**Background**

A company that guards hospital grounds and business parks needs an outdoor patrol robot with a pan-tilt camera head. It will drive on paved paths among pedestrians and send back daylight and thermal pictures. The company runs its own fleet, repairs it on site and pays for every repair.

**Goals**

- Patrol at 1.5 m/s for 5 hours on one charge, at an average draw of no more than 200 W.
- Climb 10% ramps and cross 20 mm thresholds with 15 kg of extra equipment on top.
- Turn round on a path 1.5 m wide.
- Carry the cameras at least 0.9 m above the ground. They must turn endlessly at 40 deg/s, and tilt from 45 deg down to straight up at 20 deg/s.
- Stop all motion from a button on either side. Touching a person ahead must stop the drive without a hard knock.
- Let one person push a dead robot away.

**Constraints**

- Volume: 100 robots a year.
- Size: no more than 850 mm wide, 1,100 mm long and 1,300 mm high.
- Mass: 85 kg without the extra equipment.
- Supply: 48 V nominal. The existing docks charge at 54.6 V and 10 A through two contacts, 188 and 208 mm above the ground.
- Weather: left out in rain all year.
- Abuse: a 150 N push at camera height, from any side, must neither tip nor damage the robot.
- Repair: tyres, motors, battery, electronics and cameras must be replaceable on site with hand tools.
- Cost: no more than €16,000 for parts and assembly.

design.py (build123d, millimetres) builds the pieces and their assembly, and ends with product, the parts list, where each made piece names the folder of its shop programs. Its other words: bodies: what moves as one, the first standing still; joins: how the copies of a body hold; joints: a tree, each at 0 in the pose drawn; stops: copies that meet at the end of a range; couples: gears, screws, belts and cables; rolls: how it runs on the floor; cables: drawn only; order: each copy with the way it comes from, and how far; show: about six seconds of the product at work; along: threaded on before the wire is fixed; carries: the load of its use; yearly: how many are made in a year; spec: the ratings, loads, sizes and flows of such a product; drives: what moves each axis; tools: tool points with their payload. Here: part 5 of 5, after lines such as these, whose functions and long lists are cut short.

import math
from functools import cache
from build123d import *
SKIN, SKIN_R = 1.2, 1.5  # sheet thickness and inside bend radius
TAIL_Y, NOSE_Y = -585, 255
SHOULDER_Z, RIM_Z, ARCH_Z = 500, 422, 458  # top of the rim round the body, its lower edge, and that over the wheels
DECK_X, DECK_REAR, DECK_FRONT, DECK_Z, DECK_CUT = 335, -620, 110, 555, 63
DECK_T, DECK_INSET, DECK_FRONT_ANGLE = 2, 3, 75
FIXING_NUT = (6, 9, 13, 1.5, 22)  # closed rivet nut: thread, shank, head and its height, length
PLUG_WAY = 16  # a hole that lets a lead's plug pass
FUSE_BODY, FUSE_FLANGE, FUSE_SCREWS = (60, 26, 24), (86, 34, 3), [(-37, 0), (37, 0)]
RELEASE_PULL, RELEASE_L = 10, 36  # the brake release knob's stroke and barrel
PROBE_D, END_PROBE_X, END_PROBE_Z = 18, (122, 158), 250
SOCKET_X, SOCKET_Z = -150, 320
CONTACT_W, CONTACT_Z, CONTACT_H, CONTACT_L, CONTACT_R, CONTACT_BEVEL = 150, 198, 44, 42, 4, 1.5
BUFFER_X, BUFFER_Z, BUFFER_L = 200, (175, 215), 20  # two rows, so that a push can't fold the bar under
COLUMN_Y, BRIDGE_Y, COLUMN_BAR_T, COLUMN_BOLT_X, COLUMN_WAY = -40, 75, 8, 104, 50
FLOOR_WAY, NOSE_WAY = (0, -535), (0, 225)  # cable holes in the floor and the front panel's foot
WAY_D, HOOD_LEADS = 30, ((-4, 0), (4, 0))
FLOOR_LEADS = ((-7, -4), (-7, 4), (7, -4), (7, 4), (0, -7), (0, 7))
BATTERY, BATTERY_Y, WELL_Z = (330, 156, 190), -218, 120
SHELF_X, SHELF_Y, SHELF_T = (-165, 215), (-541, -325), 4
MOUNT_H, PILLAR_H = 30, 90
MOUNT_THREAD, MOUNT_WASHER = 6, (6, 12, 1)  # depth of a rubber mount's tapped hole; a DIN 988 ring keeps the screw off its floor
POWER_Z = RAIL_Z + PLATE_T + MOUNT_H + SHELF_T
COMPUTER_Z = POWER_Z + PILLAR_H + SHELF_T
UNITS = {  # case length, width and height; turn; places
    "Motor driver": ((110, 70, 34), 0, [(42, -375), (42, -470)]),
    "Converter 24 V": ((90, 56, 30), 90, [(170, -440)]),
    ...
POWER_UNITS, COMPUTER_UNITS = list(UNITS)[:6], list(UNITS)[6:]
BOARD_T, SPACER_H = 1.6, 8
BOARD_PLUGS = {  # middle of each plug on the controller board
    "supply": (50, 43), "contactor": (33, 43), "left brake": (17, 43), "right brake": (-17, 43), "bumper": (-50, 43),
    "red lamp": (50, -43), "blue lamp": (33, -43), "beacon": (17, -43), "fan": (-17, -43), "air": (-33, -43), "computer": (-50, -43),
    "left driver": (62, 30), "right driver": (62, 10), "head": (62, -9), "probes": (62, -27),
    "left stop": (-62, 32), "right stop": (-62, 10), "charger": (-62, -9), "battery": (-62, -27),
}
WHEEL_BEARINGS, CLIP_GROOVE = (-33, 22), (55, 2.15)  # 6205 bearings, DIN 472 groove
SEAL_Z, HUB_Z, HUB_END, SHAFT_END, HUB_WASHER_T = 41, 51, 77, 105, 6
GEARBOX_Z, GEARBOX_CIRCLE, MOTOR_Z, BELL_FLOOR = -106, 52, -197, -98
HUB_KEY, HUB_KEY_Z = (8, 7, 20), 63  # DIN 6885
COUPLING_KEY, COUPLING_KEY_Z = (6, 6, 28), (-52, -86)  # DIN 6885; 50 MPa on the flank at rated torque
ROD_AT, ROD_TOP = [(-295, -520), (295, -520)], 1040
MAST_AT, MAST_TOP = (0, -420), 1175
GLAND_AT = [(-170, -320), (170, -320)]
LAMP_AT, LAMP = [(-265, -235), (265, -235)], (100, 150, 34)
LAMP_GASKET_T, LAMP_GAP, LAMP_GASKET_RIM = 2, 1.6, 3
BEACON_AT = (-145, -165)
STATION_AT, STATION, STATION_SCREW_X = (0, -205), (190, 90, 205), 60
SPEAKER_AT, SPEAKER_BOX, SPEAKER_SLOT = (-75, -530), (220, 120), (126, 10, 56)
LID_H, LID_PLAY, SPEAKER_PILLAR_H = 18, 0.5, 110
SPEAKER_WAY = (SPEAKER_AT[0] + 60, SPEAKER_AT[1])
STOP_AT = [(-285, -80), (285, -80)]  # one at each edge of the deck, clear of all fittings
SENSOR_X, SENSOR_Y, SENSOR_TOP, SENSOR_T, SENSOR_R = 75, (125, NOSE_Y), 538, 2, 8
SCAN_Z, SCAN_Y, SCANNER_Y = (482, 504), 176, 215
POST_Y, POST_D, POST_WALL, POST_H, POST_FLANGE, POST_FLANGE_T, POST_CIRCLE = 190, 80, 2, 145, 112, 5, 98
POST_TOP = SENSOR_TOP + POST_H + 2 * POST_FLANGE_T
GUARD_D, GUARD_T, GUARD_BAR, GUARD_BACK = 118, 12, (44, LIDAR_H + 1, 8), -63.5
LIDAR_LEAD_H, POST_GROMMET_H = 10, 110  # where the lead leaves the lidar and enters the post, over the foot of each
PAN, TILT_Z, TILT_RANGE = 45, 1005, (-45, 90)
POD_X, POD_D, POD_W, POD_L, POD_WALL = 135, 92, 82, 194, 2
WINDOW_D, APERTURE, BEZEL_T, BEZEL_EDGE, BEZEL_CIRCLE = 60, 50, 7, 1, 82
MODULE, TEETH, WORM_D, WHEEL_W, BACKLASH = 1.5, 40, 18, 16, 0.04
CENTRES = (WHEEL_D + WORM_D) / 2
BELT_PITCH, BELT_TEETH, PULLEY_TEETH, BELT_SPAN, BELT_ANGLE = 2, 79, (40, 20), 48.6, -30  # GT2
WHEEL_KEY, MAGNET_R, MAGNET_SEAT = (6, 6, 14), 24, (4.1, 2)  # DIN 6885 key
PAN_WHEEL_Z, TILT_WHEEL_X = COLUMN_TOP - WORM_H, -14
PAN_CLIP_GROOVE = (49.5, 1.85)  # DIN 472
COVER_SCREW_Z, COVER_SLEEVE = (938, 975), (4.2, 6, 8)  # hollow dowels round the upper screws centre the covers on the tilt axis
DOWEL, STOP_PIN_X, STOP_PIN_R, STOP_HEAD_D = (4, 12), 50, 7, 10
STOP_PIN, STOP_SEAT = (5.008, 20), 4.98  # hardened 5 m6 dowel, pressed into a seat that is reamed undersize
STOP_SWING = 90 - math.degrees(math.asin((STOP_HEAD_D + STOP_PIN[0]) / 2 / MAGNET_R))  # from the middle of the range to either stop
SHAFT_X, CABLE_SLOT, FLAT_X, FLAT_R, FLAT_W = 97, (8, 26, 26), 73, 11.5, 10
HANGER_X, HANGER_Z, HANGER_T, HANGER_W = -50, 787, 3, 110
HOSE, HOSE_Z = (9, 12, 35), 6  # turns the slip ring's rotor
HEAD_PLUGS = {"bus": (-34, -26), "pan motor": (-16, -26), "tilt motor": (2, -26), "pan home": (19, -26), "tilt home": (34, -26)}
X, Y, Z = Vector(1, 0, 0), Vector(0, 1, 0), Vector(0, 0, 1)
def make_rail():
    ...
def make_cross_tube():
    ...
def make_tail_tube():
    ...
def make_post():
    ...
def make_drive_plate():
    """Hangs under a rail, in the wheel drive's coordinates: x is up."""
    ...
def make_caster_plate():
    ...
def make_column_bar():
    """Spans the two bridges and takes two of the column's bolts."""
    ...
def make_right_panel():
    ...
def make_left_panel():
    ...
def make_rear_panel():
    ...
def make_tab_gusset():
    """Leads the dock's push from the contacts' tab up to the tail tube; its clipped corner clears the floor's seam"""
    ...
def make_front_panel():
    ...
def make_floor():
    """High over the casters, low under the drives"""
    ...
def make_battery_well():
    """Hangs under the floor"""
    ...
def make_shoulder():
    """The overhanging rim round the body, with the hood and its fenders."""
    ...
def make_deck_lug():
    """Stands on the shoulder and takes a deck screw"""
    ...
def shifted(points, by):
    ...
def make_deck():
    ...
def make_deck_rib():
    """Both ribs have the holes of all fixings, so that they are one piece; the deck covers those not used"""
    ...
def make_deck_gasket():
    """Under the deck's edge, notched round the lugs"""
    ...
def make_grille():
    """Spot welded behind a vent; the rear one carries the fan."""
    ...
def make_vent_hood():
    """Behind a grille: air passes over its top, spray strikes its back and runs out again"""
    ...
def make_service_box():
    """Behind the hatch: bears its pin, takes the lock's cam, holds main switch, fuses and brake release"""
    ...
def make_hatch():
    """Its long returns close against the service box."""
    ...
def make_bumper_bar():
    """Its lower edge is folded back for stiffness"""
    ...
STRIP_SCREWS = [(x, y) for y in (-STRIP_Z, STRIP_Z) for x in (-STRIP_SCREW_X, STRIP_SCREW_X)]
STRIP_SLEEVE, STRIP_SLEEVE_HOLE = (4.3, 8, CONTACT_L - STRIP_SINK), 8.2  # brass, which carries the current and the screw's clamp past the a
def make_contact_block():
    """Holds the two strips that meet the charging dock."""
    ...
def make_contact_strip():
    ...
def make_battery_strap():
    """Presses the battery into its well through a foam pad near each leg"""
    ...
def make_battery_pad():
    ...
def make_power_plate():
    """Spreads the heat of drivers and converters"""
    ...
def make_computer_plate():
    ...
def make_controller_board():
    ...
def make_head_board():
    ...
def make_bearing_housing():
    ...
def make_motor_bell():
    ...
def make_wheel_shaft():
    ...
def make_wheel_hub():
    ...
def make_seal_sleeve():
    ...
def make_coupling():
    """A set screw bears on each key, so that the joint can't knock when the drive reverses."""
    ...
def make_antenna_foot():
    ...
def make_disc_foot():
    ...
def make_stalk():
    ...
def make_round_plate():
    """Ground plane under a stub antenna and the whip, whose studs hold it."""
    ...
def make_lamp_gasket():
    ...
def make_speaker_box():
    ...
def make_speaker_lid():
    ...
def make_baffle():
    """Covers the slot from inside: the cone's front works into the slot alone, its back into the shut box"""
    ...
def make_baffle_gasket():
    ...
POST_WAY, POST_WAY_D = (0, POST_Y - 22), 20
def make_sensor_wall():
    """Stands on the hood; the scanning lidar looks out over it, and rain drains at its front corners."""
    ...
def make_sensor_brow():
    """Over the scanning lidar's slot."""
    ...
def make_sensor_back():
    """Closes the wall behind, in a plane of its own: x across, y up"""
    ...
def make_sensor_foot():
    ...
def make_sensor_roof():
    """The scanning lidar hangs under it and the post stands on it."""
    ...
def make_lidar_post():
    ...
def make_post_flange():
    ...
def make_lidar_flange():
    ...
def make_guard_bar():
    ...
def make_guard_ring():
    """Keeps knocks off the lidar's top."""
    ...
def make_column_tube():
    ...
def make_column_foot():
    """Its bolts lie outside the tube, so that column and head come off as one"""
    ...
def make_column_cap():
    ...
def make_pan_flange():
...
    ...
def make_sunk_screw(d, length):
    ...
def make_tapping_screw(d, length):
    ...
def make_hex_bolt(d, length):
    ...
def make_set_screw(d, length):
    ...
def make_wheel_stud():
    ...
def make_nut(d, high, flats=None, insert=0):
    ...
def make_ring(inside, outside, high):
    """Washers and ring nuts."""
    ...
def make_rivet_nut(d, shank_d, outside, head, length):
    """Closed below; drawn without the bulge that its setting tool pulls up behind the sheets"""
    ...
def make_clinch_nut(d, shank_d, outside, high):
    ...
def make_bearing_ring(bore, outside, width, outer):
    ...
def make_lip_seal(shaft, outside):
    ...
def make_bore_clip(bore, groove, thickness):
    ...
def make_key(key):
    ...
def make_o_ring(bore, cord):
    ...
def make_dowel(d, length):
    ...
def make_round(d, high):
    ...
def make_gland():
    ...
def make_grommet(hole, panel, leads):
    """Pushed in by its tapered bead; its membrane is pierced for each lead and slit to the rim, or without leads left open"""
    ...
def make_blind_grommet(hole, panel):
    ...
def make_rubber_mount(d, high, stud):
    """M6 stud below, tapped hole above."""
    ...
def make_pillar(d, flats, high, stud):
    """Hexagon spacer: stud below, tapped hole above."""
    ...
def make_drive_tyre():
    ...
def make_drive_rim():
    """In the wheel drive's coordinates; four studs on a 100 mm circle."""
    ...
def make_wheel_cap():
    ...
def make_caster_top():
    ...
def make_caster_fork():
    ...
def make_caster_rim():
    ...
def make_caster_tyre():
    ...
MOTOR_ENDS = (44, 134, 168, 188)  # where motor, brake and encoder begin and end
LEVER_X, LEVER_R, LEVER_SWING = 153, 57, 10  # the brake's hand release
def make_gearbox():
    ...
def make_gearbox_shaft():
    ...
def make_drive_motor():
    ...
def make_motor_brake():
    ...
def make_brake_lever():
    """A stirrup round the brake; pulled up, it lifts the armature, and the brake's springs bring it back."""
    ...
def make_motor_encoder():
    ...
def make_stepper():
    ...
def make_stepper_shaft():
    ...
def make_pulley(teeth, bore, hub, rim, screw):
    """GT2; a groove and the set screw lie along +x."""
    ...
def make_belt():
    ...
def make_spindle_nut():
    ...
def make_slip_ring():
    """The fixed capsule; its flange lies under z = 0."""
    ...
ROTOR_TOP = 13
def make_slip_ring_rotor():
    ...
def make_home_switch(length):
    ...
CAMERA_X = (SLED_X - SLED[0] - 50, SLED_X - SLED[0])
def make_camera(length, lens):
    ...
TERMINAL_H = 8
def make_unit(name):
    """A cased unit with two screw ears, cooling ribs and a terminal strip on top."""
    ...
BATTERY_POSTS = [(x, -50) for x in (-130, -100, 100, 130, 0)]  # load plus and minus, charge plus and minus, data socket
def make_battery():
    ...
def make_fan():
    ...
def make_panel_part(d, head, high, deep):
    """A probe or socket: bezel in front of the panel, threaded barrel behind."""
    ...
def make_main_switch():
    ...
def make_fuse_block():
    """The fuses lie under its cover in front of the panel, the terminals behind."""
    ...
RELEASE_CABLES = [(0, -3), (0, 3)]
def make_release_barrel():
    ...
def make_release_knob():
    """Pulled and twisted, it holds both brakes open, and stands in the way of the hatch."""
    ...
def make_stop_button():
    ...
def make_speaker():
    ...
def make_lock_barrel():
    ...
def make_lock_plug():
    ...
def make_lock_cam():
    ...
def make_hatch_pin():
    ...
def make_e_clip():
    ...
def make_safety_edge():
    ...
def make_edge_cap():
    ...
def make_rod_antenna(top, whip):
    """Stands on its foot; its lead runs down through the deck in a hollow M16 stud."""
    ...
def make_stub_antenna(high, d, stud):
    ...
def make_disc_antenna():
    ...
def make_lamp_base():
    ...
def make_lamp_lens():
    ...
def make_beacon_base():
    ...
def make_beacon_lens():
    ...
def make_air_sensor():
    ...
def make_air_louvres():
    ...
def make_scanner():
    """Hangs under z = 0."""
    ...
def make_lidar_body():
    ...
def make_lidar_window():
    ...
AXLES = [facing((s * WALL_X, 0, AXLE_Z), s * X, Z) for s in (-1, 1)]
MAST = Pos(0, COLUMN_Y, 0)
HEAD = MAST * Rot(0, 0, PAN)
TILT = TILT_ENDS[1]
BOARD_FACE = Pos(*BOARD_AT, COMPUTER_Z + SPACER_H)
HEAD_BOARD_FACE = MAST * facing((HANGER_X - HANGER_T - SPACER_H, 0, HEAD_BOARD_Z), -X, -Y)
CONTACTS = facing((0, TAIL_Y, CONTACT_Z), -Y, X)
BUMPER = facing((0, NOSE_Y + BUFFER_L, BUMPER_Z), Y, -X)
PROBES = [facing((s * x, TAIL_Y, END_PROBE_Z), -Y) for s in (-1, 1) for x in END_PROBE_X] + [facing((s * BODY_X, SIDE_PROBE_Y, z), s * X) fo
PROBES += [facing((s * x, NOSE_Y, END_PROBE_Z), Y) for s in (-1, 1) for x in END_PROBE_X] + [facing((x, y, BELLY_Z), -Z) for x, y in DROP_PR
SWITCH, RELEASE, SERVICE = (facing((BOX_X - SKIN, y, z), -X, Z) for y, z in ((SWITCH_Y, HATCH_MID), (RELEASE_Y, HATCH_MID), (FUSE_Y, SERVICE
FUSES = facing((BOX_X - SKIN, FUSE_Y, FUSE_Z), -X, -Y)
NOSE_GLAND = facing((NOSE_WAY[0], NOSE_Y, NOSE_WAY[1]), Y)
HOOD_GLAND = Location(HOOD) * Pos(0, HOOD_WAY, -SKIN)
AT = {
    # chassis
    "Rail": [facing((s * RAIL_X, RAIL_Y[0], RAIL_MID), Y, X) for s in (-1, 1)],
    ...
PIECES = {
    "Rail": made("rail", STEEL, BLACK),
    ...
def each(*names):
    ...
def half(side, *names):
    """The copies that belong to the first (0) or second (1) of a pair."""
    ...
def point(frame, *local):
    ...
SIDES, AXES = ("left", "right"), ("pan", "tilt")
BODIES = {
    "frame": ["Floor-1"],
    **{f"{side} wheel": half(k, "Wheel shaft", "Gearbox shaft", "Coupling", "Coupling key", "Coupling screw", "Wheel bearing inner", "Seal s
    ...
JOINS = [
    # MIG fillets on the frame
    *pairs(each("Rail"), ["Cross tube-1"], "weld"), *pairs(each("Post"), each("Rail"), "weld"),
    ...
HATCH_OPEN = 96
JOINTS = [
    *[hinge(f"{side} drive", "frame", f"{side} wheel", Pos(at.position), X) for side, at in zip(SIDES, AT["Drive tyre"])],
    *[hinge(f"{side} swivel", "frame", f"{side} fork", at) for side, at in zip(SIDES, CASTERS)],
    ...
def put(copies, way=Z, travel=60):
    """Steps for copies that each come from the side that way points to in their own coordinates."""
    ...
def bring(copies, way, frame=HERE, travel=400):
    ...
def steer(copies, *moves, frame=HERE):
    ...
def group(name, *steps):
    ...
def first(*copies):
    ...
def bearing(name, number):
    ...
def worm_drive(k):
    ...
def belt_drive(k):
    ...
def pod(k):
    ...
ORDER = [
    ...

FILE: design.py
    *group("computers", first("Computer plate-1"), put(each(*COMPUTER_UNITS) + each("Board spacer")[:6]), put(each("Computer screw", "Controller board")), put(each("Board screw")[:6])),
    *bring(["@computers"], Z), *put(each("Pillar screw")), *put(each("Deck gasket")),
    *group(
        "loudspeaker", first("Speaker box-1"), put(each("Baffle stud"), -Z),
        *[steer(each(name), (0, 25, 0), (0, 0, 120)) for name in ("Baffle gasket", "Baffle", "Speaker")], put(each("Baffle nut"), travel=25),
    ),
    *group(
        "deck", first("Deck-1"), bring(each("Deck rib"), -Z), put(each("Equipment nut")), put(each("Equipment screw")), put(each("Deck grommet", "Column grommet")), bring(["@loudspeaker"], Z), bring(each("Speaker pillar"), Z), put(each("Speaker nut")),
        put(each("Speaker lid")), put(each("Lid screw")), put(each("Deck ring", "Lamp gasket")),
        put(each("Antenna foot", "Disc foot", "Round plate", "Stop button") + each("Gland")[1:]), put(each("Antenna ring", "Stalk ring")),
        put(each("White antenna", "Black antenna", "Stalk", "Stub antenna", "Whip antenna")),
        put(each("Red lamp", "Red lens")), put(each("Blue lamp", "Blue lens")), put(each("Beacon", "Beacon lens")), put(each("Air sensor", "Air louvres")), put(each("Disc antenna")),
        put(each("Antenna nut", "Stalk nut", "Stub nut", "Lamp nut", "Air sensor screw") + each("Switch nut")[1:] + each("Gland nut")[1:]),
    ),
    *bring(["@deck"], Z), *put(each("Deck screw")),
    *group("column", first("Column tube-1"), put(each("Column foot"), -Z), put(each("Column cap"))), *bring(["@column"], Z), *put(each("Column bolt")),
    *group(
        "head", first("Turntable-1"), put(each("Foot gasket")), put(each("Pan spindle"), -Z), put(each("Spindle screw")),
        put(each("Upright dowel", "Bracket shim")), worm_drive(1), bring(["@tilt drive"], Z), put(half(1, "Bracket screw")), belt_drive(1),
        group("tilt wheel", first("Worm wheel-2"), put(["Home magnet-2"], -Z)),
        group("left upright", first("Upright-1"), put(bearing("Tilt bearing", 1), -Z), put(["Home switch-2"], -Z), put(["Home switch nut-2"])),
        group("right upright", first("Upright-2"), put(bearing("Tilt bearing", 2), -Z), put(each("Stop screw"))),
        group("tilt", first("Tilt shaft-1"), put(each("Stop pin")), put(["Wheel key-2"]), bring(["@tilt wheel"], -Z, TILT), put(["Wheel spacer-2"], -Z), bring(["@left upright"], -Z, TILT), bring(["@right upright"], Z, TILT)),
        bring(["@tilt"], Z), put(each("Upright screw")),
        group(
            "pan base", first("Pan base-1"), put(bearing("Pan bearing", 2), -Z), put(each("Bearing spacer", "Spindle spacer"), -Z), put(bearing("Pan bearing", 1), -Z), put(each("Pan circlip"), -Z),
            put(each("Pan seal"), -Z), put(each("Pan flange"), -Z), put(each("Base screw")),
        ),
        bring(["@pan base"], -Z), put(["Wheel spacer-1"], -Z), put(["Wheel key-1"]),
        group("pan wheel", first("Worm wheel-1"), put(["Home magnet-1"], -Z)), bring(["@pan wheel"], -Z), put(each("Spindle nut")),
        worm_drive(0), bring(["@pan drive"], X), put(half(0, "Bracket screw")),
        group("hanger", first("Slip ring bracket-1"), put(["Home switch-1"], -Z), put(["Home switch nut-1"])), bring(["@hanger"], -Z), put(each("Hanger screw")),
        group("slip ring", first("Slip ring-1", "Slip ring rotor-1"), put(each("Rotor hose"))), bring(["@slip ring"], -Z), put(each("Slip ring screw")), belt_drive(0),
        put(each("Board spacer")[6:]), put(each("Head board")), put(each("Board screw")[6:]),
        put(each("Pod hub")), put(each("Hub ring")), put(each("Hub set screw")), put(each("Pod dowel", "Cover sleeve")), put(["Head cover-1"], Y),
        group("front cover", first("Head cover-2"), bring(each("Crown gasket", "Side gasket"), -Y, HEAD)), bring(["@front cover"], Y, HEAD), put(each("Cover screw")),
    ),
    *bring(["@head"], Z), *put(each("Head bolt"), travel=220), *pod(0), *pod(1),
]



LOW, HIGH, TOP = POWER_Z + 78, COMPUTER_Z + 84, SHOULDER_Z + 14  # the heights at which they run
RISER_Y = SHELF_Y[1] + 14


def cable(d, corners, bodies=None, finish="black rubber", bend=3.4):
    """Straight runs between corners, which are rounded to a radius of bend diameters."""
    corners, bodies = [Vector(*c) for c in corners], bodies or ["frame"] * len(corners)
    ways = [(b - a).normalized() for a, b in zip(corners, corners[1:])]
    through = [(bodies[0], corners[0], ways[0])]
    for body, corner, before, after in zip(bodies[1:], corners[1:], ways, ways[1:]):
        back = bend * d * math.tan(math.radians(before.get_angle(after)) / 2)
        through += [(body, corner - before * back, before), (body, corner + after * back, after)] if back > 0.5 else [(body, corner, after)]
    through.append((bodies[-1], corners[-1], ways[-1]))
    return {"d": d, "finish": finish, "through": [[body, [round(v, 2) for v in p], [round(v, 3) for v in way]] for body, p, way in through]}


def terminal(name, offset, copy=0):
    return point(AT[name][copy], offset, 0, UNITS[name][0][2] + TERMINAL_H)


def plug(name):
    return point(BOARD_FACE, *BOARD_PLUGS[name], BOARD_T)


def fuse(k, reach=21):
    """A terminal behind the fuse block, of two rows of seven, and the corner behind it."""
    return [point(FUSES, 8.5 * (k % 7 - 3), 7 if k < 7 else -7, -FUSE_BODY[2] - z) for z in (0, reach)]


def level(p, z):
    return (p[0], p[1], z)


def hop(d, start, end, z, *via, finish="black rubber"):
    """From one upright terminal to another, by a level run at height z."""
    return cable(d, [start, level(start, z), *[level(p, z) for p in via], level(end, z), end], finish=finish)


def climb(d, start, end, riser, z=HIGH):
    """From the power plate to the computer plate."""
    return cable(d, [start, level(start, LOW), level(riser, LOW), level(riser, z), level(end, z), end])


def arrive(d, corners, end, z, finish="black rubber"):
    return cable(d, [*corners, level(corners[-1], z), level(end, z), end], finish=finish)


def head_plug(name):
    """The plug, and the corner in front of it."""
    return [point(HEAD_BOARD_FACE, *HEAD_PLUGS[name], z) for z in (BOARD_T, BOARD_T + 16)]


def on_mast(*corners):
    return [point(MAST, *c) for c in corners]


def in_head(*corners):
    return [point(HEAD, *c) for c in corners]

def posts(k, aside=0):
    return point(AT["Battery"][0], BATTERY_POSTS[k][0] + aside, BATTERY_POSTS[k][1], BATTERY[2] + 10)


def from_fuse(d, k, end, z, *via, finish="black rubber"):
    """Level out of the fuse block, rising to height z over an upright terminal."""
    start = fuse(k)
    return cable(d, [*start, *[level(p, start[0][2]) for p in via], level(end, z), end], finish=finish)


def motor_leads(k):
    s, at, side = 2 * k - 1, lambda *local: point(AXLES[k], *local), SIDES[k]
    power, encoder, brake = at(MOTOR_ENDS[1] - 19, 0, MOTOR_Z + 46), at(MOTOR_ENDS[3], 0, MOTOR_Z), at(MOTOR_ENDS[1] + 6, s * 29, MOTOR_Z)
    out, signal = terminal("Motor driver", 10 + 30 * s, k), terminal("Motor driver", 10 + 20 * s, k)
    return [
        hop(5, terminal("Contactor", 3 - 5 * s), terminal("Motor driver", -44, k), LOW, finish=PLUS),
        from_fuse(5, 2 + k, terminal("Motor driver", -36, k), LOW - 6, (-110, -430 - 45 * k)),
        cable(8, [out, level(out, LOW), (s * 140, -290, LOW), (s * 140, 0, LOW), (s * 140, 0, power[2]), power], finish="orange plastic"),
        cable(4, [signal, level(signal, LOW - 8), (s * 40, -280, LOW - 8), (s * 40, -230, 430), level(encoder, 430), encoder]),
        arrive(3, [brake, (brake[0], -70, brake[2])], plug(f"{side} brake"), HIGH - 16),
        climb(4, terminal("Motor driver", 20 - 10 * s, k), plug(f"{side} driver"), (70 + 12 * k, RISER_Y), HIGH - 8),
    ]


def release_cable(k):
    """A Bowden cable from the knob to a brake's lever."""
    start, (x, y, z) = point(RELEASE, *RELEASE_CABLES[1 - k], -33), point(AXLES[k], LEVER_X + 2, 0, MOTOR_Z + LEVER_R)
    turn = -115 + 6 * k
    corners = [start, (turn, *start[1:]), (turn, -290, start[2]), (x, -130, 440), (x, y, 440), (x, y, z)]
    return cable(4, corners, ["release knob"] + ["frame"] * 4 + [f"{SIDES[k]} lever"], "grey plastic", 10)


def probe_lead(k):
    """Four probes at the tail, four at the sides, four at the nose and two under it; each has a socket of its own on the hub."""
    start, end, z = point(PROBES[k], 0, 0, -20), terminal("Probe hub", 6 * k - 42), POWER_Z + 45
    s = math.copysign(1, start[0])
    if k < 4:
        bend, rise = start[1] + 12 + 3.5 * (k % 2), level(shifted(FLOOR_LEADS, FLOOR_WAY)[k], start[2])
        return arrive(3, [start, (start[0], bend, start[2]), (s * 40, bend, start[2]), rise], end, z)
    if k < 8:
        return arrive(3, [start, ((-178 if s < 0 else 230) - 5 * s * (1 - k % 2), start[1], start[2])], end, z if s < 0 else LOW - 14)
    out, x = [start, (start[0], start[1] - 30, start[2])] if k < 12 else [start], -140 - 3.2 * k
    return cable(3, [*out, level(out[-1], z), (x, 100, z), (x, -380, z), level(end, z), end])


def contact_lead(k, end, finish):
    (x, y), way = STRIP_SCREWS[3 * k], shifted(FLOOR_LEADS, FLOOR_WAY)[5 - k]
    return arrive(4, [point(CONTACTS, x, y, -7), point(CONTACTS, x, y, -25), level(way, CONTACT_Z + y)], end, LOW - 4, finish)


def socket_lead(x, z=0):
    return [(SOCKET_X + x, TAIL_Y + y, SOCKET_Z + z) for y in (20, 34.5)]


def stop_lead(k):
    (x, y), s = STOP_AT[k], 2 * k - 1
    return arrive(5, [(x - 11 * s, y, DECK_Z - 33), (200 * s, y, DECK_Z - 33)], plug(f"{SIDES[k]} stop"), HIGH - 6)


def camera_lead(s):
    y, entry = ROTOR_LEAD * s, CABLE_SLOT[2] - 7 * s
    corners = in_head((ROTOR_LEAD, y, ROTOR_Z), (ROTOR_LEAD, y, 972), (entry, -30, 990), (entry, -30, 1040), (entry, y, 1040), (entry, y, TILT_Z), (s * (POD_X + CAMERA_X[0]), y, TILT_Z))
    return cable(3, corners, ["head"] * 4 + ["pods"] * 3)


def tilt_home_lead():
    """Out of the switch's rear end, past the hub's neck and round the upright."""
    y, z, rear = -TILT_HOME_AT[1], TILT_Z + TILT_HOME_AT[0], TILT_WHEEL_X - WHEEL_W / 2 - 41.5
    corners = [(-ROTOR_LEAD, -ROTOR_LEAD, ROTOR_Z), (-ROTOR_LEAD, -ROTOR_LEAD, 942), (-45, -ROTOR_LEAD, 942), (-45, -31, 942), (-45, -31, z), (-72, -31, z), (-72, y, z), (rear, y, z)]
    return cable(2, in_head(*corners), ["head"] * len(corners))


def through_hood(k, end_y):
    over, under = (point(HOOD_GLAND, *HOOD_LEADS[k], z) for z in (16, -40))
    return [over, under, (under[0], end_y, under[2])]


def disc_lead(k):
    socket = point(AT["Disc antenna"][k], 0, 36, -5)
    return arrive(4, [socket, level(socket, DECK_Z + 50), level(GLAND_AT[k], DECK_Z + 50)], terminal("Positioning receiver", 20 + 20 * k), TOP - 10)


PLUS = "red plastic"
SLIP_END, ROTOR_Z, ROTOR_LEAD = HANGER_Z - 26, HANGER_Z + ROTOR_TOP, 1.6
SWITCH_IN, SWITCH_OUT = (point(SWITCH, z, y, -30) for z, y in ((6, 4), (-3, -5)))
PAN_MOTOR_BACK = point(AT["Stepper"][0], 0, 0, -40)
LIDAR_LEAD = [(0, POST_Y + GUARD_BACK - run, POST_TOP + LIDAR_LEAD_H) for run in (0, 15)]
POST_ENTRY, SPEAKER_LEAD = SENSOR_TOP + POST_FLANGE_T + POST_GROMMET_H, point(AT["Speaker"][0], 0, 0, 32)

# Rails; all seven fuses lie behind the hatch
#   48 V: battery and main switch, in single cores of 6 mm2, to the fuse block.
#     30 A fuse, single cores of 4 mm2: contactor and both motor drivers (15 A peak each); motor leads of 3 x 1.5 mm2.
#     5 A fuses, 2 x 0.75 mm2: each converter.
#   Charging, 54.6 V 10 A, single cores of 2.5 mm2: hand socket and dock through a 15 A fuse to the battery's charge posts, also with the main switch off.
#     The dock's plus strip passes the charge diode, so the bare strips are dead away from the dock. The socket's pilot contact bars driving while a charger is in.
#   24 V, 5 A, from its converter: controller board, and through its fuse contactor coil, brakes, lamps, beacon, fan, probe hub, air sensor and head board.
#   12 V, 10 A, from its converter by 2 x 1.5 mm2 to three fuses: computer 7.5 A (0.75 mm2), router 4 A (0.5 mm2), positioning receiver 1 A (0.25 mm2).
#     The router's ports feed both lidars and, by the slip ring, both cameras.
# Each drive motor and its encoder go to their own driver; drivers, probe hub, battery, air sensor and head board hang on the controller board's RS-485 bus.
# Each stop button has two contacts. The first ones, in series, feed the contactor's coil and both brakes; the second ones feed the drivers' enable inputs and both steppers.
# The bumper's edge lies in the first chain too, and on the drivers' forward limit inputs. A relay bridges it to back off: the drivers then run in reverse only.
# The lidars and the forward probes slow the robot to 0.15 m/s within 1.2 m of anything ahead; from that speed it stops within the edge's 16 mm of give. It reverses no faster.
# The head board drives the pan stepper and reads its home switch directly, the tilt stepper and its switch through the slip ring.
# The computer drives the loudspeaker. Leads that aren't named as single cores carry their own return.
# Every lead ends in a keyed plug or a ring lug and is tied to the nearest tube or plate; the head's two have 200 mm of slack under the column, the deck's 400 mm
# Plugs pass the slit grommets and gland inserts; the cameras' leads end in wafer plugs 6 wide, which pass the tilt shaft
CABLES = [
    cable(6, [posts(0), level(posts(0), SWITCH_IN[2]), (posts(0)[0], *SWITCH_IN[1:]), SWITCH_IN], finish=PLUS),
    cable(6, [SWITCH_OUT, (SWITCH_OUT[0] + 21, *SWITCH_OUT[1:]), *fuse(7, 27)[::-1]], finish=PLUS),
    cable(6, [*fuse(0, 97), (*posts(1)[:2], fuse(0)[0][2]), posts(1)]),
    from_fuse(5, 1, terminal("Contactor", -17), LOW, finish=PLUS),
    from_fuse(6, 4, terminal("Converter 24 V", -30), LOW - 8),
    from_fuse(6, 9, terminal("Converter 12 V", 25), LOW - 14),
    from_fuse(7, 10, terminal("Converter 12 V", -5), LOW - 6),
    arrive(6, fuse(5), terminal("Computer", -55), HIGH + 2),
    arrive(5, fuse(6), terminal("Router", -45), HIGH + 9),
    arrive(3, fuse(11, 14), terminal("Positioning receiver", -35), HIGH - 10),
    cable(4, [*socket_lead(-5), level(socket_lead(-5)[1], fuse(13)[0][2]), *fuse(13, 17)[::-1]], finish=PLUS),
    arrive(4, socket_lead(5), posts(3, -3), LOW - 8),
    arrive(3, socket_lead(0, 6), plug("charger"), HIGH - 4),
    contact_lead(0, posts(3, 3), "black rubber"), contact_lead(1, terminal("Charge diode", -14), PLUS),
    from_fuse(4, 12, terminal("Charge diode", 14), LOW - 10, finish=PLUS),
    from_fuse(4, 8, posts(2), fuse(8)[0][2], (-107, -466), (-107, -300), finish=PLUS),
    hop(4, posts(4), plug("battery"), HIGH - 14),
    climb(6, terminal("Converter 24 V", 30), plug("supply"), (172, RISER_Y)),
    climb(3, terminal("Contactor", 17), plug("contactor"), (20, RISER_Y)),
    climb(4, terminal("Probe hub", 42), plug("probes"), (-105, RISER_Y), HIGH - 20),
    *motor_leads(0), *motor_leads(1), release_cable(0), release_cable(1),
    hop(4, plug("computer"), terminal("Computer", 55), HIGH),
    hop(4, terminal("Computer", 40), terminal("Router", -35), HIGH + 6),
    hop(3, terminal("Computer", 20), terminal("Positioning receiver", 0), HIGH),
    arrive(3, [point(SERVICE, 0, 0, -22), point(SERVICE, 0, 0, -42)], terminal("Computer", -70), HIGH),
    arrive(3, [point(AT["Fan"][0], 0, 30, 14)], plug("fan"), HIGH - 12),
    *[probe_lead(k) for k in range(len(PROBES))],
    stop_lead(0), stop_lead(1),
    arrive(4, [point(BUMPER, 0, 13, 20), point(NOSE_GLAND, 0, 0, BUFFER_L + 20), point(NOSE_GLAND, 0, 0, -70), (12, 150, 430), (12, -240, 430)], plug("bumper"), HIGH - 10),
    *[hop(3, level(at, DECK_Z + LAMP_GAP + 3), plug(name), TOP) for at, name in zip(LAMP_AT, ("red lamp", "blue lamp"))],
    hop(3, level(BEACON_AT, DECK_Z - 14), plug("beacon"), TOP - 4),
    hop(4, level(STATION_AT, DECK_Z + 3), plug("air"), TOP - 8),
    arrive(3, [SPEAKER_LEAD, level(SPEAKER_AT, SPEAKER_LEAD[2]), level(SPEAKER_WAY, SPEAKER_LEAD[2])], terminal("Computer", 0), TOP - 14),
    *[hop(4, level(at, DECK_Z - 14), terminal("Router", offset), TOP) for at, offset in zip(ROD_AT + [MAST_AT], (-20, 45, -10))],
    *[hop(3, point(at, 0, 0, -24), terminal("Router", offset), TOP - 10) for at, offset in zip(AT["Stub antenna"] + AT["Whip antenna"], (0, 10, 35))],
    disc_lead(0), disc_lead(1),
    arrive(4, [*LIDAR_LEAD, level(LIDAR_LEAD[1], POST_ENTRY), level(POST_WAY, POST_ENTRY), level(POST_WAY, 524), *through_hood(0, -200)], terminal("Router", 18), HIGH + 8),
    arrive(3, [(4, SCANNER_Y - 30, 520), (4, SCANNER_Y - 46, 520), *through_hood(1, -210)], terminal("Router", 26), HIGH + 12),
    cable(4, [plug("head"), level(plug("head"), HIGH + 6), *on_mast((-8, 0, HIGH + 6), (-8, 0, 620)), level(head_plug("bus")[1], 720), *head_plug("bus")[::-1]]),
    cable(5, [terminal("Router", -28), level(terminal("Router", -28), HIGH), *on_mast((4, 0, HIGH), (4, 0, SLIP_END))]),
    *[cable(3, [*head_plug(name), level(head_plug(name)[1], 730 - 6 * k), *on_mast((-5, y, 730 - 6 * k), (-5, y, SLIP_END))]) for k, (name, y) in enumerate((("tilt motor", 4), ("tilt home", -4)))],
    cable(3, [*head_plug("pan home"), level(head_plug("pan home")[1], 740), *on_mast((*HOME_AT, 740), (*HOME_AT, PAN_WHEEL_Z - WHEEL_W / 2 - 41.5))]),
    cable(3, [*head_plug("pan motor"), level(head_plug("pan motor")[1], 742), *on_mast((-10, 36, 742), (CENTRES, 36, PAN_MOTOR_BACK[2])), PAN_MOTOR_BACK]),
    cable(3, in_head((-ROTOR_LEAD, ROTOR_LEAD, ROTOR_Z), (-ROTOR_LEAD, ROTOR_LEAD, 934), (4, 22, 942), (28, 22, 942), (28, 6, 942)), ["head"] * 5),
    tilt_home_lead(), camera_lead(-1), camera_lead(1),
]

if __name__ == "__main__":
    assembly = Compound(children=[
        *[at * make_rail() for at in AT["Rail"]],  # Rail
        *[at * make_cross_tube() for at in AT["Cross tube"]],  # Cross tube
        *[at * make_tail_tube() for at in AT["Tail tube"]],  # Tail tube
        *[at * make_post() for at in AT["Post"]],  # Post
        *[at * make_drive_plate() for at in AT["Drive plate"]],  # Drive plate
        *[at * make_caster_plate() for at in AT["Caster plate"]],  # Caster plate
        *[at * make_column_bar() for at in AT["Column bar"]],  # Column bar
        *[at * make_deck_lug() for at in AT["Deck lug"]],  # Deck lug
        *[at * make_bumper_bar() for at in AT["Bumper bar"]],  # Bumper bar
        *[at * make_floor() for at in AT["Floor"]],  # Floor
        *[at * make_left_panel() for at in AT["Left panel"]],  # Left panel
        *[at * make_right_panel() for at in AT["Right panel"]],  # Right panel
        *[at * make_rear_panel() for at in AT["Rear panel"]],  # Rear panel
        *[at * make_tab_gusset() for at in AT["Tab gusset"]],  # Tab gusset
        *[at * make_front_panel() for at in AT["Front panel"]],  # Front panel
        *[at * make_shoulder() for at in AT["Shoulder"]],  # Shoulder
        *[at * make_battery_well() for at in AT["Battery well"]],  # Battery well
        *[at * make_grille() for at in AT["Grille"]],  # Grille
        *[at * make_vent_hood() for at in AT["Vent hood"]],  # Vent hood
        *[at * make_service_box() for at in AT["Service box"]],  # Service box
        *[at * make_hatch() for at in AT["Hatch"]],  # Hatch
        *[at * make_clinch_nut(6, 8.7, 11, 4) for at in AT["Strap nut"]],  # Strap nut
        *[at * make_grommet(WAY_D, SKIN, FLOOR_LEADS) for at in AT["Floor grommet"]],  # Floor grommet
        *[at * make_grommet(WAY_D, SKIN, HOOD_LEADS) for at in AT["Hood grommet"]],  # Hood grommet
        *[at * make_grommet(PLUG_WAY, DECK_T, ((0, 0),)) for at in AT["Deck grommet"]],  # Deck grommet
        *[at * make_grommet(COLUMN_WAY, DECK_T, ()) for at in AT["Column grommet"]],  # Column grommet
        *[at * make_grommet(PLUG_WAY, 3, ((0, 0),)) for at in AT["Post grommet"]],  # Post grommet
        *[at * make_blind_grommet(PLUG_WAY, SKIN) for at in AT["Rim plug"]],  # Rim plug
        *[at * make_hatch_pin() for at in AT["Hatch pin"]],  # Hatch pin
        *[at * make_ring(5.3, 10, 1) for at in AT["Hatch washer"]],  # Hatch washer
        *[at * make_e_clip() for at in AT["Hatch clip"]],  # Hatch clip
        *[at * make_lock_barrel() for at in AT["Lock barrel"]],  # Lock barrel
        *[at * make_lock_plug() for at in AT["Lock plug"]],  # Lock plug
        *[at * make_lock_cam() for at in AT["Lock cam"]],  # Lock cam
        *[at * make_button_screw(5, 8) for at in AT["Cam screw"]],  # Cam screw
        *[at * make_nut(19, 3, 22) for at in AT["Lock nut"]],  # Lock nut
        *[at * make_main_switch() for at in AT["Main switch"]],  # Main switch
        *[at * make_ring(22, 29, 6) for at in AT["Switch nut"]],  # Switch nut
        *[at * make_panel_part(20, 28, 8, 22) for at in AT["Service socket"]],  # Service socket
        *[at * make_panel_part(20, 42, 14, 20) for at in AT["Charging socket"]],  # Charging socket
        *[at * make_nut(20, 3, 24) for at in AT["Socket nut"]],  # Socket nut
        *[at * make_release_barrel() for at in AT["Release barrel"]],  # Release barrel
        *[at * make_release_knob() for at in AT["Release knob"]],  # Release knob
        *[at * make_fuse_block() for at in AT["Fuse block"]],  # Fuse block
        *[at * make_button_screw(4, 12) for at in AT["Fuse screw"]],  # Fuse screw
        *[at * make_nut(4, 3.2, insert=1.8) for at in AT["Fuse nut"]],  # Fuse nut
        *[at * make_round(4, 10) for at in AT["Box stud"]],  # Box stud
        *[at * make_nut(4, 3.2, insert=1.8) for at in AT["Box nut"]],  # Box nut
        *[at * make_panel_part(PROBE_D, 26, 3, 20) for at in AT["Probe"]],  # Probe
        *[at * make_ring(PROBE_D, 24, 3) for at in AT["Probe nut"]],  # Probe nut
        *[at * make_fan() for at in AT["Fan"]],  # Fan
        *[at * make_tapping_screw(4.2, 13) for at in AT["Fan screw"]],  # Fan screw
        *[at * make_contact_block() for at in AT["Contact block"]],  # Contact block
        *[at * make_contact_strip() for at in AT["Contact strip"]],  # Contact strip
        *[at * make_sunk_screw(4, 50) for at in AT["Strip screw"]],  # Strip screw
        *[at * make_ring(*STRIP_SLEEVE) for at in AT["Strip sleeve"]],  # Strip sleeve
        *[at * make_ring(4.3, 12, 1) for at in AT["Strip washer"]],  # Strip washer
        *[at * make_nut(4, 3.2, insert=1.8) for at in AT["Strip nut"]],  # Strip nut
        *[at * make_tapping_screw(4.2, 13) for at in AT["Block screw"]],  # Block screw
        *[at * make_rubber_mount(25, BUFFER_L, 12) for at in AT["Bumper mount"]],  # Bumper mount
        *[at * make_nut(6, 5.2, insert=1.8) for at in AT["Bumper nut"]],  # Bumper nut
        *[at * make_button_screw(6, 10) for at in AT["Bumper screw"]],  # Bumper screw
        *[at * make_safety_edge() for at in AT["Safety edge"]],  # Safety edge
        *[at * make_edge_cap() for at in AT["Edge cap"]],  # Edge cap
        *[at * make_gland() for at in AT["Gland"]],  # Gland
        *[at * make_nut(16, 8) for at in AT["Gland nut"]],  # Gland nut
        *[at * make_sensor_wall() for at in AT["Sensor wall"]],  # Sensor wall
        *[at * make_sensor_brow() for at in AT["Sensor brow"]],  # Sensor brow
        *[at * make_sensor_back() for at in AT["Sensor back"]],  # Sensor back
        *[at * make_sensor_foot() for at in AT["Sensor foot"]],  # Sensor foot
        *[at * make_sensor_roof() for at in AT["Sensor roof"]],  # Sensor roof
        *[at * make_button_screw(5, 8) for at in AT["Housing screw"]],  # Housing screw
        *[at * make_scanner() for at in AT["Scanning lidar"]],  # Scanning lidar
        *[at * make_cap_screw(3, 12) for at in AT["Scanner screw"]],  # Scanner screw
        *[at * make_post_flange() for at in AT["Post flange"]],  # Post flange
        *[at * make_lidar_post() for at in AT["Lidar post"]],  # Lidar post
        *[at * make_cap_screw(4, 12) for at in AT["Post screw"]],  # Post screw
        *[at * make_lidar_flange() for at in AT["Lidar flange"]],  # Lidar flange
        *[at * make_guard_bar() for at in AT["Guard bar"]],  # Guard bar
        *[at * make_guard_ring() for at in AT["Guard ring"]],  # Guard ring
        *[at * make_lidar_body() for at in AT["Lidar"]],  # Lidar
        *[at * make_lidar_window() for at in AT["Lidar window"]],  # Lidar window
        *[at * make_cap_screw(4, 12) for at in AT["Lidar screw"]],  # Lidar screw
        *[at * make_gearbox() for at in AT["Gearbox"]],  # Gearbox
        *[at * make_gearbox_shaft() for at in AT["Gearbox shaft"]],  # Gearbox shaft
        *[at * make_drive_motor() for at in AT["Drive motor"]],  # Drive motor
        *[at * make_motor_brake() for at in AT["Motor brake"]],  # Motor brake
        *[at * make_brake_lever() for at in AT["Brake lever"]],  # Brake lever
        *[at * make_motor_encoder() for at in AT["Motor encoder"]],  # Motor encoder
        *[at * make_motor_bell() for at in AT["Motor bell"]],  # Motor bell
        *[at * make_bearing_housing() for at in AT["Bearing housing"]],  # Bearing housing
        *[at * make_wheel_shaft() for at in AT["Wheel shaft"]],  # Wheel shaft
        *[at * make_seal_sleeve() for at in AT["Seal sleeve"]],  # Seal sleeve
        *[at * make_wheel_hub() for at in AT["Wheel hub"]],  # Wheel hub
        *[at * make_coupling() for at in AT["Coupling"]],  # Coupling
        *[at * make_drive_rim() for at in AT["Drive rim"]],  # Drive rim
        *[at * make_wheel_cap() for at in AT["Wheel cap"]],  # Wheel cap
        *[at * make_drive_tyre() for at in AT["Drive tyre"]],  # Drive tyre
        *[at * make_cap_screw(5, 16) for at in AT["Gearbox screw"]],  # Gearbox screw
        *[at * make_key(COUPLING_KEY) for at in AT["Coupling key"]],  # Coupling key
        *[at * make_set_screw(5, 6) for at in AT["Coupling screw"]],  # Coupling screw
        *[at * make_key(HUB_KEY) for at in AT["Hub key"]],  # Hub key
        *[at * make_bearing_ring(25, 52, 15, False) for at in AT["Wheel bearing inner"]],  # Wheel bearing inner
        *[at * make_bearing_ring(25, 52, 15, True) for at in AT["Wheel bearing outer"]],  # Wheel bearing outer
        *[at * make_bore_clip(52, CLIP_GROOVE[0], 2) for at in AT["Wheel circlip"]],  # Wheel circlip
        *[at * make_lip_seal(32, 52) for at in AT["Wheel seal"]],  # Wheel seal
        *[at * make_cap_screw(8, 30) for at in AT["Housing bolt"]],  # Housing bolt
        *[at * make_ring(17, 40, HUB_WASHER_T) for at in AT["Hub washer"]],  # Hub washer
        *[at * make_nut(16, 14.8, insert=4.8) for at in AT["Hub nut"]],  # Hub nut
        *[at * make_wheel_stud() for at in AT["Wheel stud"]],  # Wheel stud
        *[at * make_nut(10, 8.4) for at in AT["Wheel nut"]],  # Wheel nut
        *[at * make_caster_top() for at in AT["Caster top"]],  # Caster top
        *[at * make_caster_fork() for at in AT["Caster fork"]],  # Caster fork
        *[at * make_caster_rim() for at in AT["Caster rim"]],  # Caster rim
        *[at * make_caster_tyre() for at in AT["Caster tyre"]],  # Caster tyre
        *[at * make_hex_bolt(10, 25) for at in AT["Caster bolt"]],  # Caster bolt
        *[at * make_nut(10, 8.4, insert=3) for at in AT["Caster nut"]],  # Caster nut
        *[at * make_battery() for at in AT["Battery"]],  # Battery
        *[at * make_battery_pad() for at in AT["Battery pad"]],  # Battery pad
        *[at * make_battery_strap() for at in AT["Battery strap"]],  # Battery strap
        *[at * make_cap_screw(6, 10) for at in AT["Strap screw"]],  # Strap screw
        *[at * make_rubber_mount(25, MOUNT_H, 6) for at in AT["Plate mount"]],  # Plate mount
        *[at * make_cap_screw(6, 10) for at in AT["Mount screw"]],  # Mount screw
        *[at * make_ring(*MOUNT_WASHER) for at in AT["Mount washer"]],  # Mount washer
        *[at * make_power_plate() for at in AT["Power plate"]],  # Power plate
        *[at * make_computer_plate() for at in AT["Computer plate"]],  # Computer plate
        *[at * make_pillar(5, 8, PILLAR_H, 12) for at in AT["Pillar"]],  # Pillar
        *[at * make_nut(5, 4.7, insert=1.5) for at in AT["Pillar nut"]],  # Pillar nut
        *[at * make_cap_screw(5, 12) for at in AT["Pillar screw"]],  # Pillar screw
        *[at * make_unit("Motor driver") for at in AT["Motor driver"]],  # Motor driver
        *[at * make_unit("Converter 24 V") for at in AT["Converter 24 V"]],  # Converter 24 V
        *[at * make_unit("Converter 12 V") for at in AT["Converter 12 V"]],  # Converter 12 V
        *[at * make_unit("Contactor") for at in AT["Contactor"]],  # Contactor
        *[at * make_unit("Probe hub") for at in AT["Probe hub"]],  # Probe hub
        *[at * make_unit("Charge diode") for at in AT["Charge diode"]],  # Charge diode
        *[at * make_unit("Computer") for at in AT["Computer"]],  # Computer
        *[at * make_unit("Positioning receiver") for at in AT["Positioning receiver"]],  # Positioning receiver
        *[at * make_unit("Router") for at in AT["Router"]],  # Router
        *[at * make_cap_screw(4, 8) for at in AT["Power screw"]],  # Power screw
        *[at * make_cap_screw(4, 8) for at in AT["Computer screw"]],  # Computer screw
        *[at * make_controller_board() for at in AT["Controller board"]],  # Controller board
        *[at * make_head_board() for at in AT["Head board"]],  # Head board
        *[at * make_pillar(3, 5.5, SPACER_H, 4) for at in AT["Board spacer"]],  # Board spacer
        *[at * make_button_screw(3, 6) for at in AT["Board screw"]],  # Board screw
        *[at * make_deck() for at in AT["Deck"]],  # Deck
        *[at * make_deck_rib() for at in AT["Deck rib"]],  # Deck rib
        *[at * make_rivet_nut(*FIXING_NUT) for at in AT["Equipment nut"]],  # Equipment nut
        *[at * make_button_screw(6, 20) for at in AT["Equipment screw"]],  # Equipment screw
        *[at * make_deck_gasket() for at in AT["Deck gasket"]],  # Deck gasket
        *[at * make_button_screw(5, 8) for at in AT["Deck screw"]],  # Deck screw
        *[at * make_antenna_foot() for at in AT["Antenna foot"]],  # Antenna foot
        *[at * make_o_ring(18, 2) for at in AT["Deck ring"]],  # Deck ring
        *[at * make_o_ring(18, 2) for at in AT["Antenna ring"]],  # Antenna ring
        *[at * make_o_ring(13, 1.5) for at in AT["Stalk ring"]],  # Stalk ring
        *[at * make_rod_antenna(ROD_TOP, 0) for at in AT["White antenna"]],  # White antenna
        *[at * make_rod_antenna(MAST_TOP, 65) for at in AT["Black antenna"]],  # Black antenna
        *[at * make_nut(16, 8) for at in AT["Antenna nut"]],  # Antenna nut
        *[at * make_disc_foot() for at in AT["Disc foot"]],  # Disc foot
        *[at * make_stalk() for at in AT["Stalk"]],  # Stalk
        *[at * make_nut(12, 10.8) for at in AT["Stalk nut"]],  # Stalk nut
        *[at * make_disc_antenna() for at in AT["Disc antenna"]],  # Disc antenna
        *[at * make_round_plate() for at in AT["Round plate"]],  # Round plate
        *[at * make_stub_antenna(175, 13, 24) for at in AT["Stub antenna"]],  # Stub antenna
        *[at * make_stub_antenna(185, 4, 24) for at in AT["Whip antenna"]],  # Whip antenna
        *[at * make_nut(10, 5) for at in AT["Stub nut"]],  # Stub nut
        *[at * make_lamp_gasket() for at in AT["Lamp gasket"]],  # Lamp gasket
        *[at * make_lamp_base() for at in AT["Red lamp"]],  # Red lamp
        *[at * make_lamp_lens() for at in AT["Red lens"]],  # Red lens
        *[at * make_lamp_base() for at in AT["Blue lamp"]],  # Blue lamp
        *[at * make_lamp_lens() for at in AT["Blue lens"]],  # Blue lens
        *[at * make_nut(4, 3.2, insert=1.8) for at in AT["Lamp nut"]],  # Lamp nut
        *[at * make_beacon_base() for at in AT["Beacon"]],  # Beacon
        *[at * make_beacon_lens() for at in AT["Beacon lens"]],  # Beacon lens
        *[at * make_air_sensor() for at in AT["Air sensor"]],  # Air sensor
        *[at * make_air_louvres() for at in AT["Air louvres"]],  # Air louvres
        *[at * make_cap_screw(5, 12) for at in AT["Air sensor screw"]],  # Air sensor screw
        *[at * make_speaker_box() for at in AT["Speaker box"]],  # Speaker box
        *[at * make_speaker_lid() for at in AT["Speaker lid"]],  # Speaker lid
        *[at * make_button_screw(4, 8) for at in AT["Lid screw"]],  # Lid screw
        *[at * make_pillar(4, 7, SPEAKER_PILLAR_H, 10) for at in AT["Speaker pillar"]],  # Speaker pillar
        *[at * make_nut(4, 3.2, insert=1.8) for at in AT["Speaker nut"]],  # Speaker nut
        *[at * make_speaker() for at in AT["Speaker"]],  # Speaker
        *[at * make_baffle() for at in AT["Baffle"]],  # Baffle
        *[at * make_baffle_gasket() for at in AT["Baffle gasket"]],  # Baffle gasket
        *[at * make_round(4, 16) for at in AT["Baffle stud"]],  # Baffle stud
        *[at * make_nut(4, 3.2, insert=1.8) for at in AT["Baffle nut"]],  # Baffle nut
        *[at * make_stop_button() for at in AT["Stop button"]],  # Stop button
        *[at * make_column_tube() for at in AT["Column tube"]],  # Column tube
        *[at * make_column_foot() for at in AT["Column foot"]],  # Column foot
        *[at * make_column_cap() for at in AT["Column cap"]],  # Column cap
        *[at * make_pan_flange() for at in AT["Pan flange"]],  # Pan flange
        *[at * make_pan_base() for at in AT["Pan base"]],  # Pan base
        *[at * make_turntable() for at in AT["Turntable"]],  # Turntable
        *[at * make_cap_screw(8, 16) for at in AT["Column bolt"]],  # Column bolt
        *[at * make_cap_screw(6, 20) for at in AT["Head bolt"]],  # Head bolt
        *[at * make_cap_screw(5, 16) for at in AT["Base screw"]],  # Base screw
        *[at * make_bearing_ring(25, 47, 12, False) for at in AT["Pan bearing inner"]],  # Pan bearing inner
        *[at * make_bearing_ring(25, 47, 12, True) for at in AT["Pan bearing outer"]],  # Pan bearing outer
        *[at * make_bearing_spacer() for at in AT["Bearing spacer"]],  # Bearing spacer
        *[at * make_spindle_spacer() for at in AT["Spindle spacer"]],  # Spindle spacer
        *[at * make_bore_clip(47, PAN_CLIP_GROOVE[0], 1.75) for at in AT["Pan circlip"]],  # Pan circlip
        *[at * make_lip_seal(30, 47) for at in AT["Pan seal"]],  # Pan seal
        *[at * make_pan_spindle() for at in AT["Pan spindle"]],  # Pan spindle
        *[at * make_cap_screw(4, 10) for at in AT["Spindle screw"]],  # Spindle screw
        *[at * make_spindle_nut() for at in AT["Spindle nut"]],  # Spindle nut
        *[at * make_slip_ring_bracket() for at in AT["Slip ring bracket"]],  # Slip ring bracket
        *[at * make_cap_screw(4, 10) for at in AT["Hanger screw"]],  # Hanger screw
        *[at * make_slip_ring() for at in AT["Slip ring"]],  # Slip ring
        *[at * make_slip_ring_rotor() for at in AT["Slip ring rotor"]],  # Slip ring rotor
        *[at * make_ring(*HOSE) for at in AT["Rotor hose"]],  # Rotor hose
        *[at * make_cap_screw(3, 6) for at in AT["Slip ring screw"]],  # Slip ring screw
        *[at * make_home_switch(40) for at in AT["Home switch"]],  # Home switch
        *[at * make_nut(6, 3) for at in AT["Home switch nut"]],  # Home switch nut
        *[at * make_worm_wheel() for at in AT["Worm wheel"]],  # Worm wheel
        *[at * make_round(4, 2) for at in AT["Home magnet"]],  # Home magnet
        *[at * make_key(WHEEL_KEY) for at in AT["Wheel key"]],  # Wheel key
        *[at * make_wheel_spacer() for at in AT["Wheel spacer"]],  # Wheel spacer
        *[at * make_worm_bracket() for at in AT["Worm bracket"]],  # Worm bracket
        *[at * make_cap_screw(4, 14) for at in AT["Bracket screw"]],  # Bracket screw
        *[at * make_bracket_shim() for at in AT["Bracket shim"]],  # Bracket shim
        *[at * make_worm() for at in AT["Worm"]],  # Worm
        *[at * make_bearing_ring(8, 22, 7, False) for at in AT["Worm bearing inner"]],  # Worm bearing inner
        *[at * make_bearing_ring(8, 22, 7, True) for at in AT["Worm bearing outer"]],  # Worm bearing outer
        *[at * make_cap_shim() for at in AT["Cap shim"]],  # Cap shim
        *[at * make_bearing_cap() for at in AT["Bearing cap"]],  # Bearing cap
        *[at * make_button_screw(3, 10) for at in AT["Cap screw"]],  # Cap screw
        *[at * make_motor_plate() for at in AT["Motor plate"]],  # Motor plate
        *[at * make_button_screw(3, 10) for at in AT["Plate screw"]],  # Plate screw
        *[at * make_stepper() for at in AT["Stepper"]],  # Stepper
        *[at * make_stepper_shaft() for at in AT["Stepper shaft"]],  # Stepper shaft
        *[at * make_button_screw(3, 6) for at in AT["Stepper screw"]],  # Stepper screw
        *[at * make_pulley(PULLEY_TEETH[0], 8, 18, 28, 4) for at in AT["Large pulley"]],  # Large pulley
        *[at * make_pulley(PULLEY_TEETH[1], 5, 16, 16, 3) for at in AT["Small pulley"]],  # Small pulley
        *[at * make_set_screw(4, 4) for at in AT["Large pulley screw"]],  # Large pulley screw
        *[at * make_set_screw(3, 5) for at in AT["Small pulley screw"]],  # Small pulley screw
        *[at * make_belt() for at in AT["Belt"]],  # Belt
        *[at * make_upright() for at in AT["Upright"]],  # Upright
        *[at * make_cap_screw(4, 16) for at in AT["Upright screw"]],  # Upright screw
        *[at * make_dowel(*DOWEL) for at in AT["Upright dowel"]],  # Upright dowel
        *[at * make_cap_screw(6, 10) for at in AT["Stop screw"]],  # Stop screw
        *[at * make_bearing_ring(25, 37, 7, False) for at in AT["Tilt bearing inner"]],  # Tilt bearing inner
        *[at * make_bearing_ring(25, 37, 7, True) for at in AT["Tilt bearing outer"]],  # Tilt bearing outer
        *[at * make_tilt_shaft() for at in AT["Tilt shaft"]],  # Tilt shaft
        *[at * make_dowel(*STOP_PIN) for at in AT["Stop pin"]],  # Stop pin
        *[at * make_pod_hub() for at in AT["Pod hub"]],  # Pod hub
        *[at * make_o_ring(46, 3) for at in AT["Hub ring"]],  # Hub ring
        *[at * make_set_screw(6, 8) for at in AT["Hub set screw"]],  # Hub set screw
        *[at * make_dowel(*DOWEL) for at in AT["Pod dowel"]],  # Pod dowel
        *[at * make_head_cover() for at in AT["Head cover"]],  # Head cover
        *[at * make_crown_gasket() for at in AT["Crown gasket"]],  # Crown gasket
        *[at * make_side_gasket() for at in AT["Side gasket"]],  # Side gasket
        *[at * make_foot_gasket() for at in AT["Foot gasket"]],  # Foot gasket

        *[at * make_cap_screw(4, 20) for at in AT["Cover screw"]],  # Cover screw
        *[at * make_ring(*COVER_SLEEVE) for at in AT["Cover sleeve"]],  # Cover sleeve
        *[at * make_pod_body() for at in AT["Pod body"]],  # Pod body
        *[at * make_cap_screw(4, 10) for at in AT["Pod screw"]],  # Pod screw
        *[at * make_camera_sled() for at in AT["Camera sled"]],  # Camera sled
        *[at * make_sunk_screw(3, 12) for at in AT["Camera screw"]],  # Camera screw
        *[at * make_sunk_screw(4, 10) for at in AT["Sled screw"]],  # Sled screw
        *[at * make_camera(84, 30) for at in AT["Thermal camera"]],  # Thermal camera
        *[at * make_camera(90, 38) for at in AT["Zoom camera"]],  # Zoom camera
        *[at * make_pod_bezel() for at in AT["Pod bezel"]],  # Pod bezel
        *[at * make_pod_cap() for at in AT["Pod cap"]],  # Pod cap
        *[at * make_pod_gasket() for at in AT["Pod gasket"]],  # Pod gasket
        *[at * make_round(WINDOW_D, 3) for at in AT["Germanium window"]],  # Germanium window
        *[at * make_round(WINDOW_D, 3) for at in AT["Glass window"]],  # Glass window
        *[at * make_tapping_screw(3.5, 19) for at in AT["Bezel screw"]],  # Bezel screw
        *[at * make_tapping_screw(3.5, 19) for at in AT["Pod cap screw"]],  # Pod cap screw
        *[at * make_pod_hood() for at in AT["Pod hood"]],  # Pod hood
        *[at * make_hood_gasket() for at in AT["Hood gasket"]],  # Hood gasket
        *[at * make_button_screw(4, 10) for at in AT["Hood screw"]],  # Hood screw
    ])

product = {
    "name": "Outdoor patrol robot with pan-tilt camera head",
    "yearly": 100,
    "pieces": PIECES,
    "bodies": BODIES,
    "joins": JOINS,
    "joints": JOINTS,
    "stops": [
        {"joint": "hatch", "at": 0, "between": ["Hatch-1", "Service box-1"]}, {"joint": "hatch", "at": HATCH_OPEN, "between": ["Hatch-1", "Left panel-1"]},
        *[{"joint": "brake release", "at": at, "between": ["Release knob-1", "Release barrel-1"]} for at in (0, RELEASE_PULL)],
        *[{"joint": "tilt", "at": round(sum(TILT_RANGE) / 2 + s * STOP_SWING, 1), "between": [pin, "Stop screw-1"]} for s, pin in zip((1, -1), each("Stop pin"))],
    ],
    "couples": [
        *[{"follows": f"{axis} worm", "drive": axis, "ratio": TEETH, "between": half(k, "Worm", "Worm wheel")} for k, axis in enumerate(AXES)],
        *[{"follows": f"{axis} rotor", "drive": f"{axis} worm", "between": half(k, "Small pulley", "Large pulley"), "belt": f"Belt-{k + 1}"} for k, axis in enumerate(AXES)],
        *[{"follows": f"{side} lever", "drive": "brake release", "ratio": LEVER_SWING / RELEASE_PULL, "cable": True} for side in SIDES],
    ],
    "rolls": {"along": [0, 1, 0], "wheels": [[f"{side} {kind}", f"{tyre}-{k + 1}"] for kind, tyre in (("drive", "Drive tyre"), ("caster", "Caster tyre")) for k, side in enumerate(SIDES)]},
    "drives": [
        # 0.8 N m at the motor, 40:1, 85% efficient; 1.5 m/s. The drivers' braking current is set to 9 A, 30 N m; the casters would lift from 44.
        *[{"joint": f"{side} drive", "by": half(k, "Gearbox", "Gearbox shaft"), "rated": 27, "peak": 50, "speed": 400, "brake": True} for k, side in enumerate(SIDES)],
        # half of 0.42 N m, belt 2:1, worm 40:1 at 35%; the worm locks itself
        *[{"joint": axis, "by": half(k, "Stepper", "Stepper shaft"), "rated": 5, "peak": 6, "speed": speed} for k, (axis, speed) in enumerate(zip(AXES, (40, 20)))],
    ],
    "tools": [{"on": "Deck-1", "at": [0, -300, DECK_Z], "payload_kg": 15}],
    "carries": [{"on": ["Deck-1"], "newtons": 150}],
    "cables": CABLES,
    "order": ORDER,
    "show": [
        {"move": {"roll": 700, "pan": -PAN}, "seconds": 1.6},
        {"move": {"pan": -150, "tilt": -30}, "seconds": 1.4},
        {"move": {"pan": 60, "tilt": 60}, "seconds": 1.8},
        {"move": {"roll": 0, "pan": 0, "tilt": 0}, "seconds": 1.6},
    ],
    "spec": {"grams": 85000, "volts": 48, "watts": 200, "run_hours": 5},
}
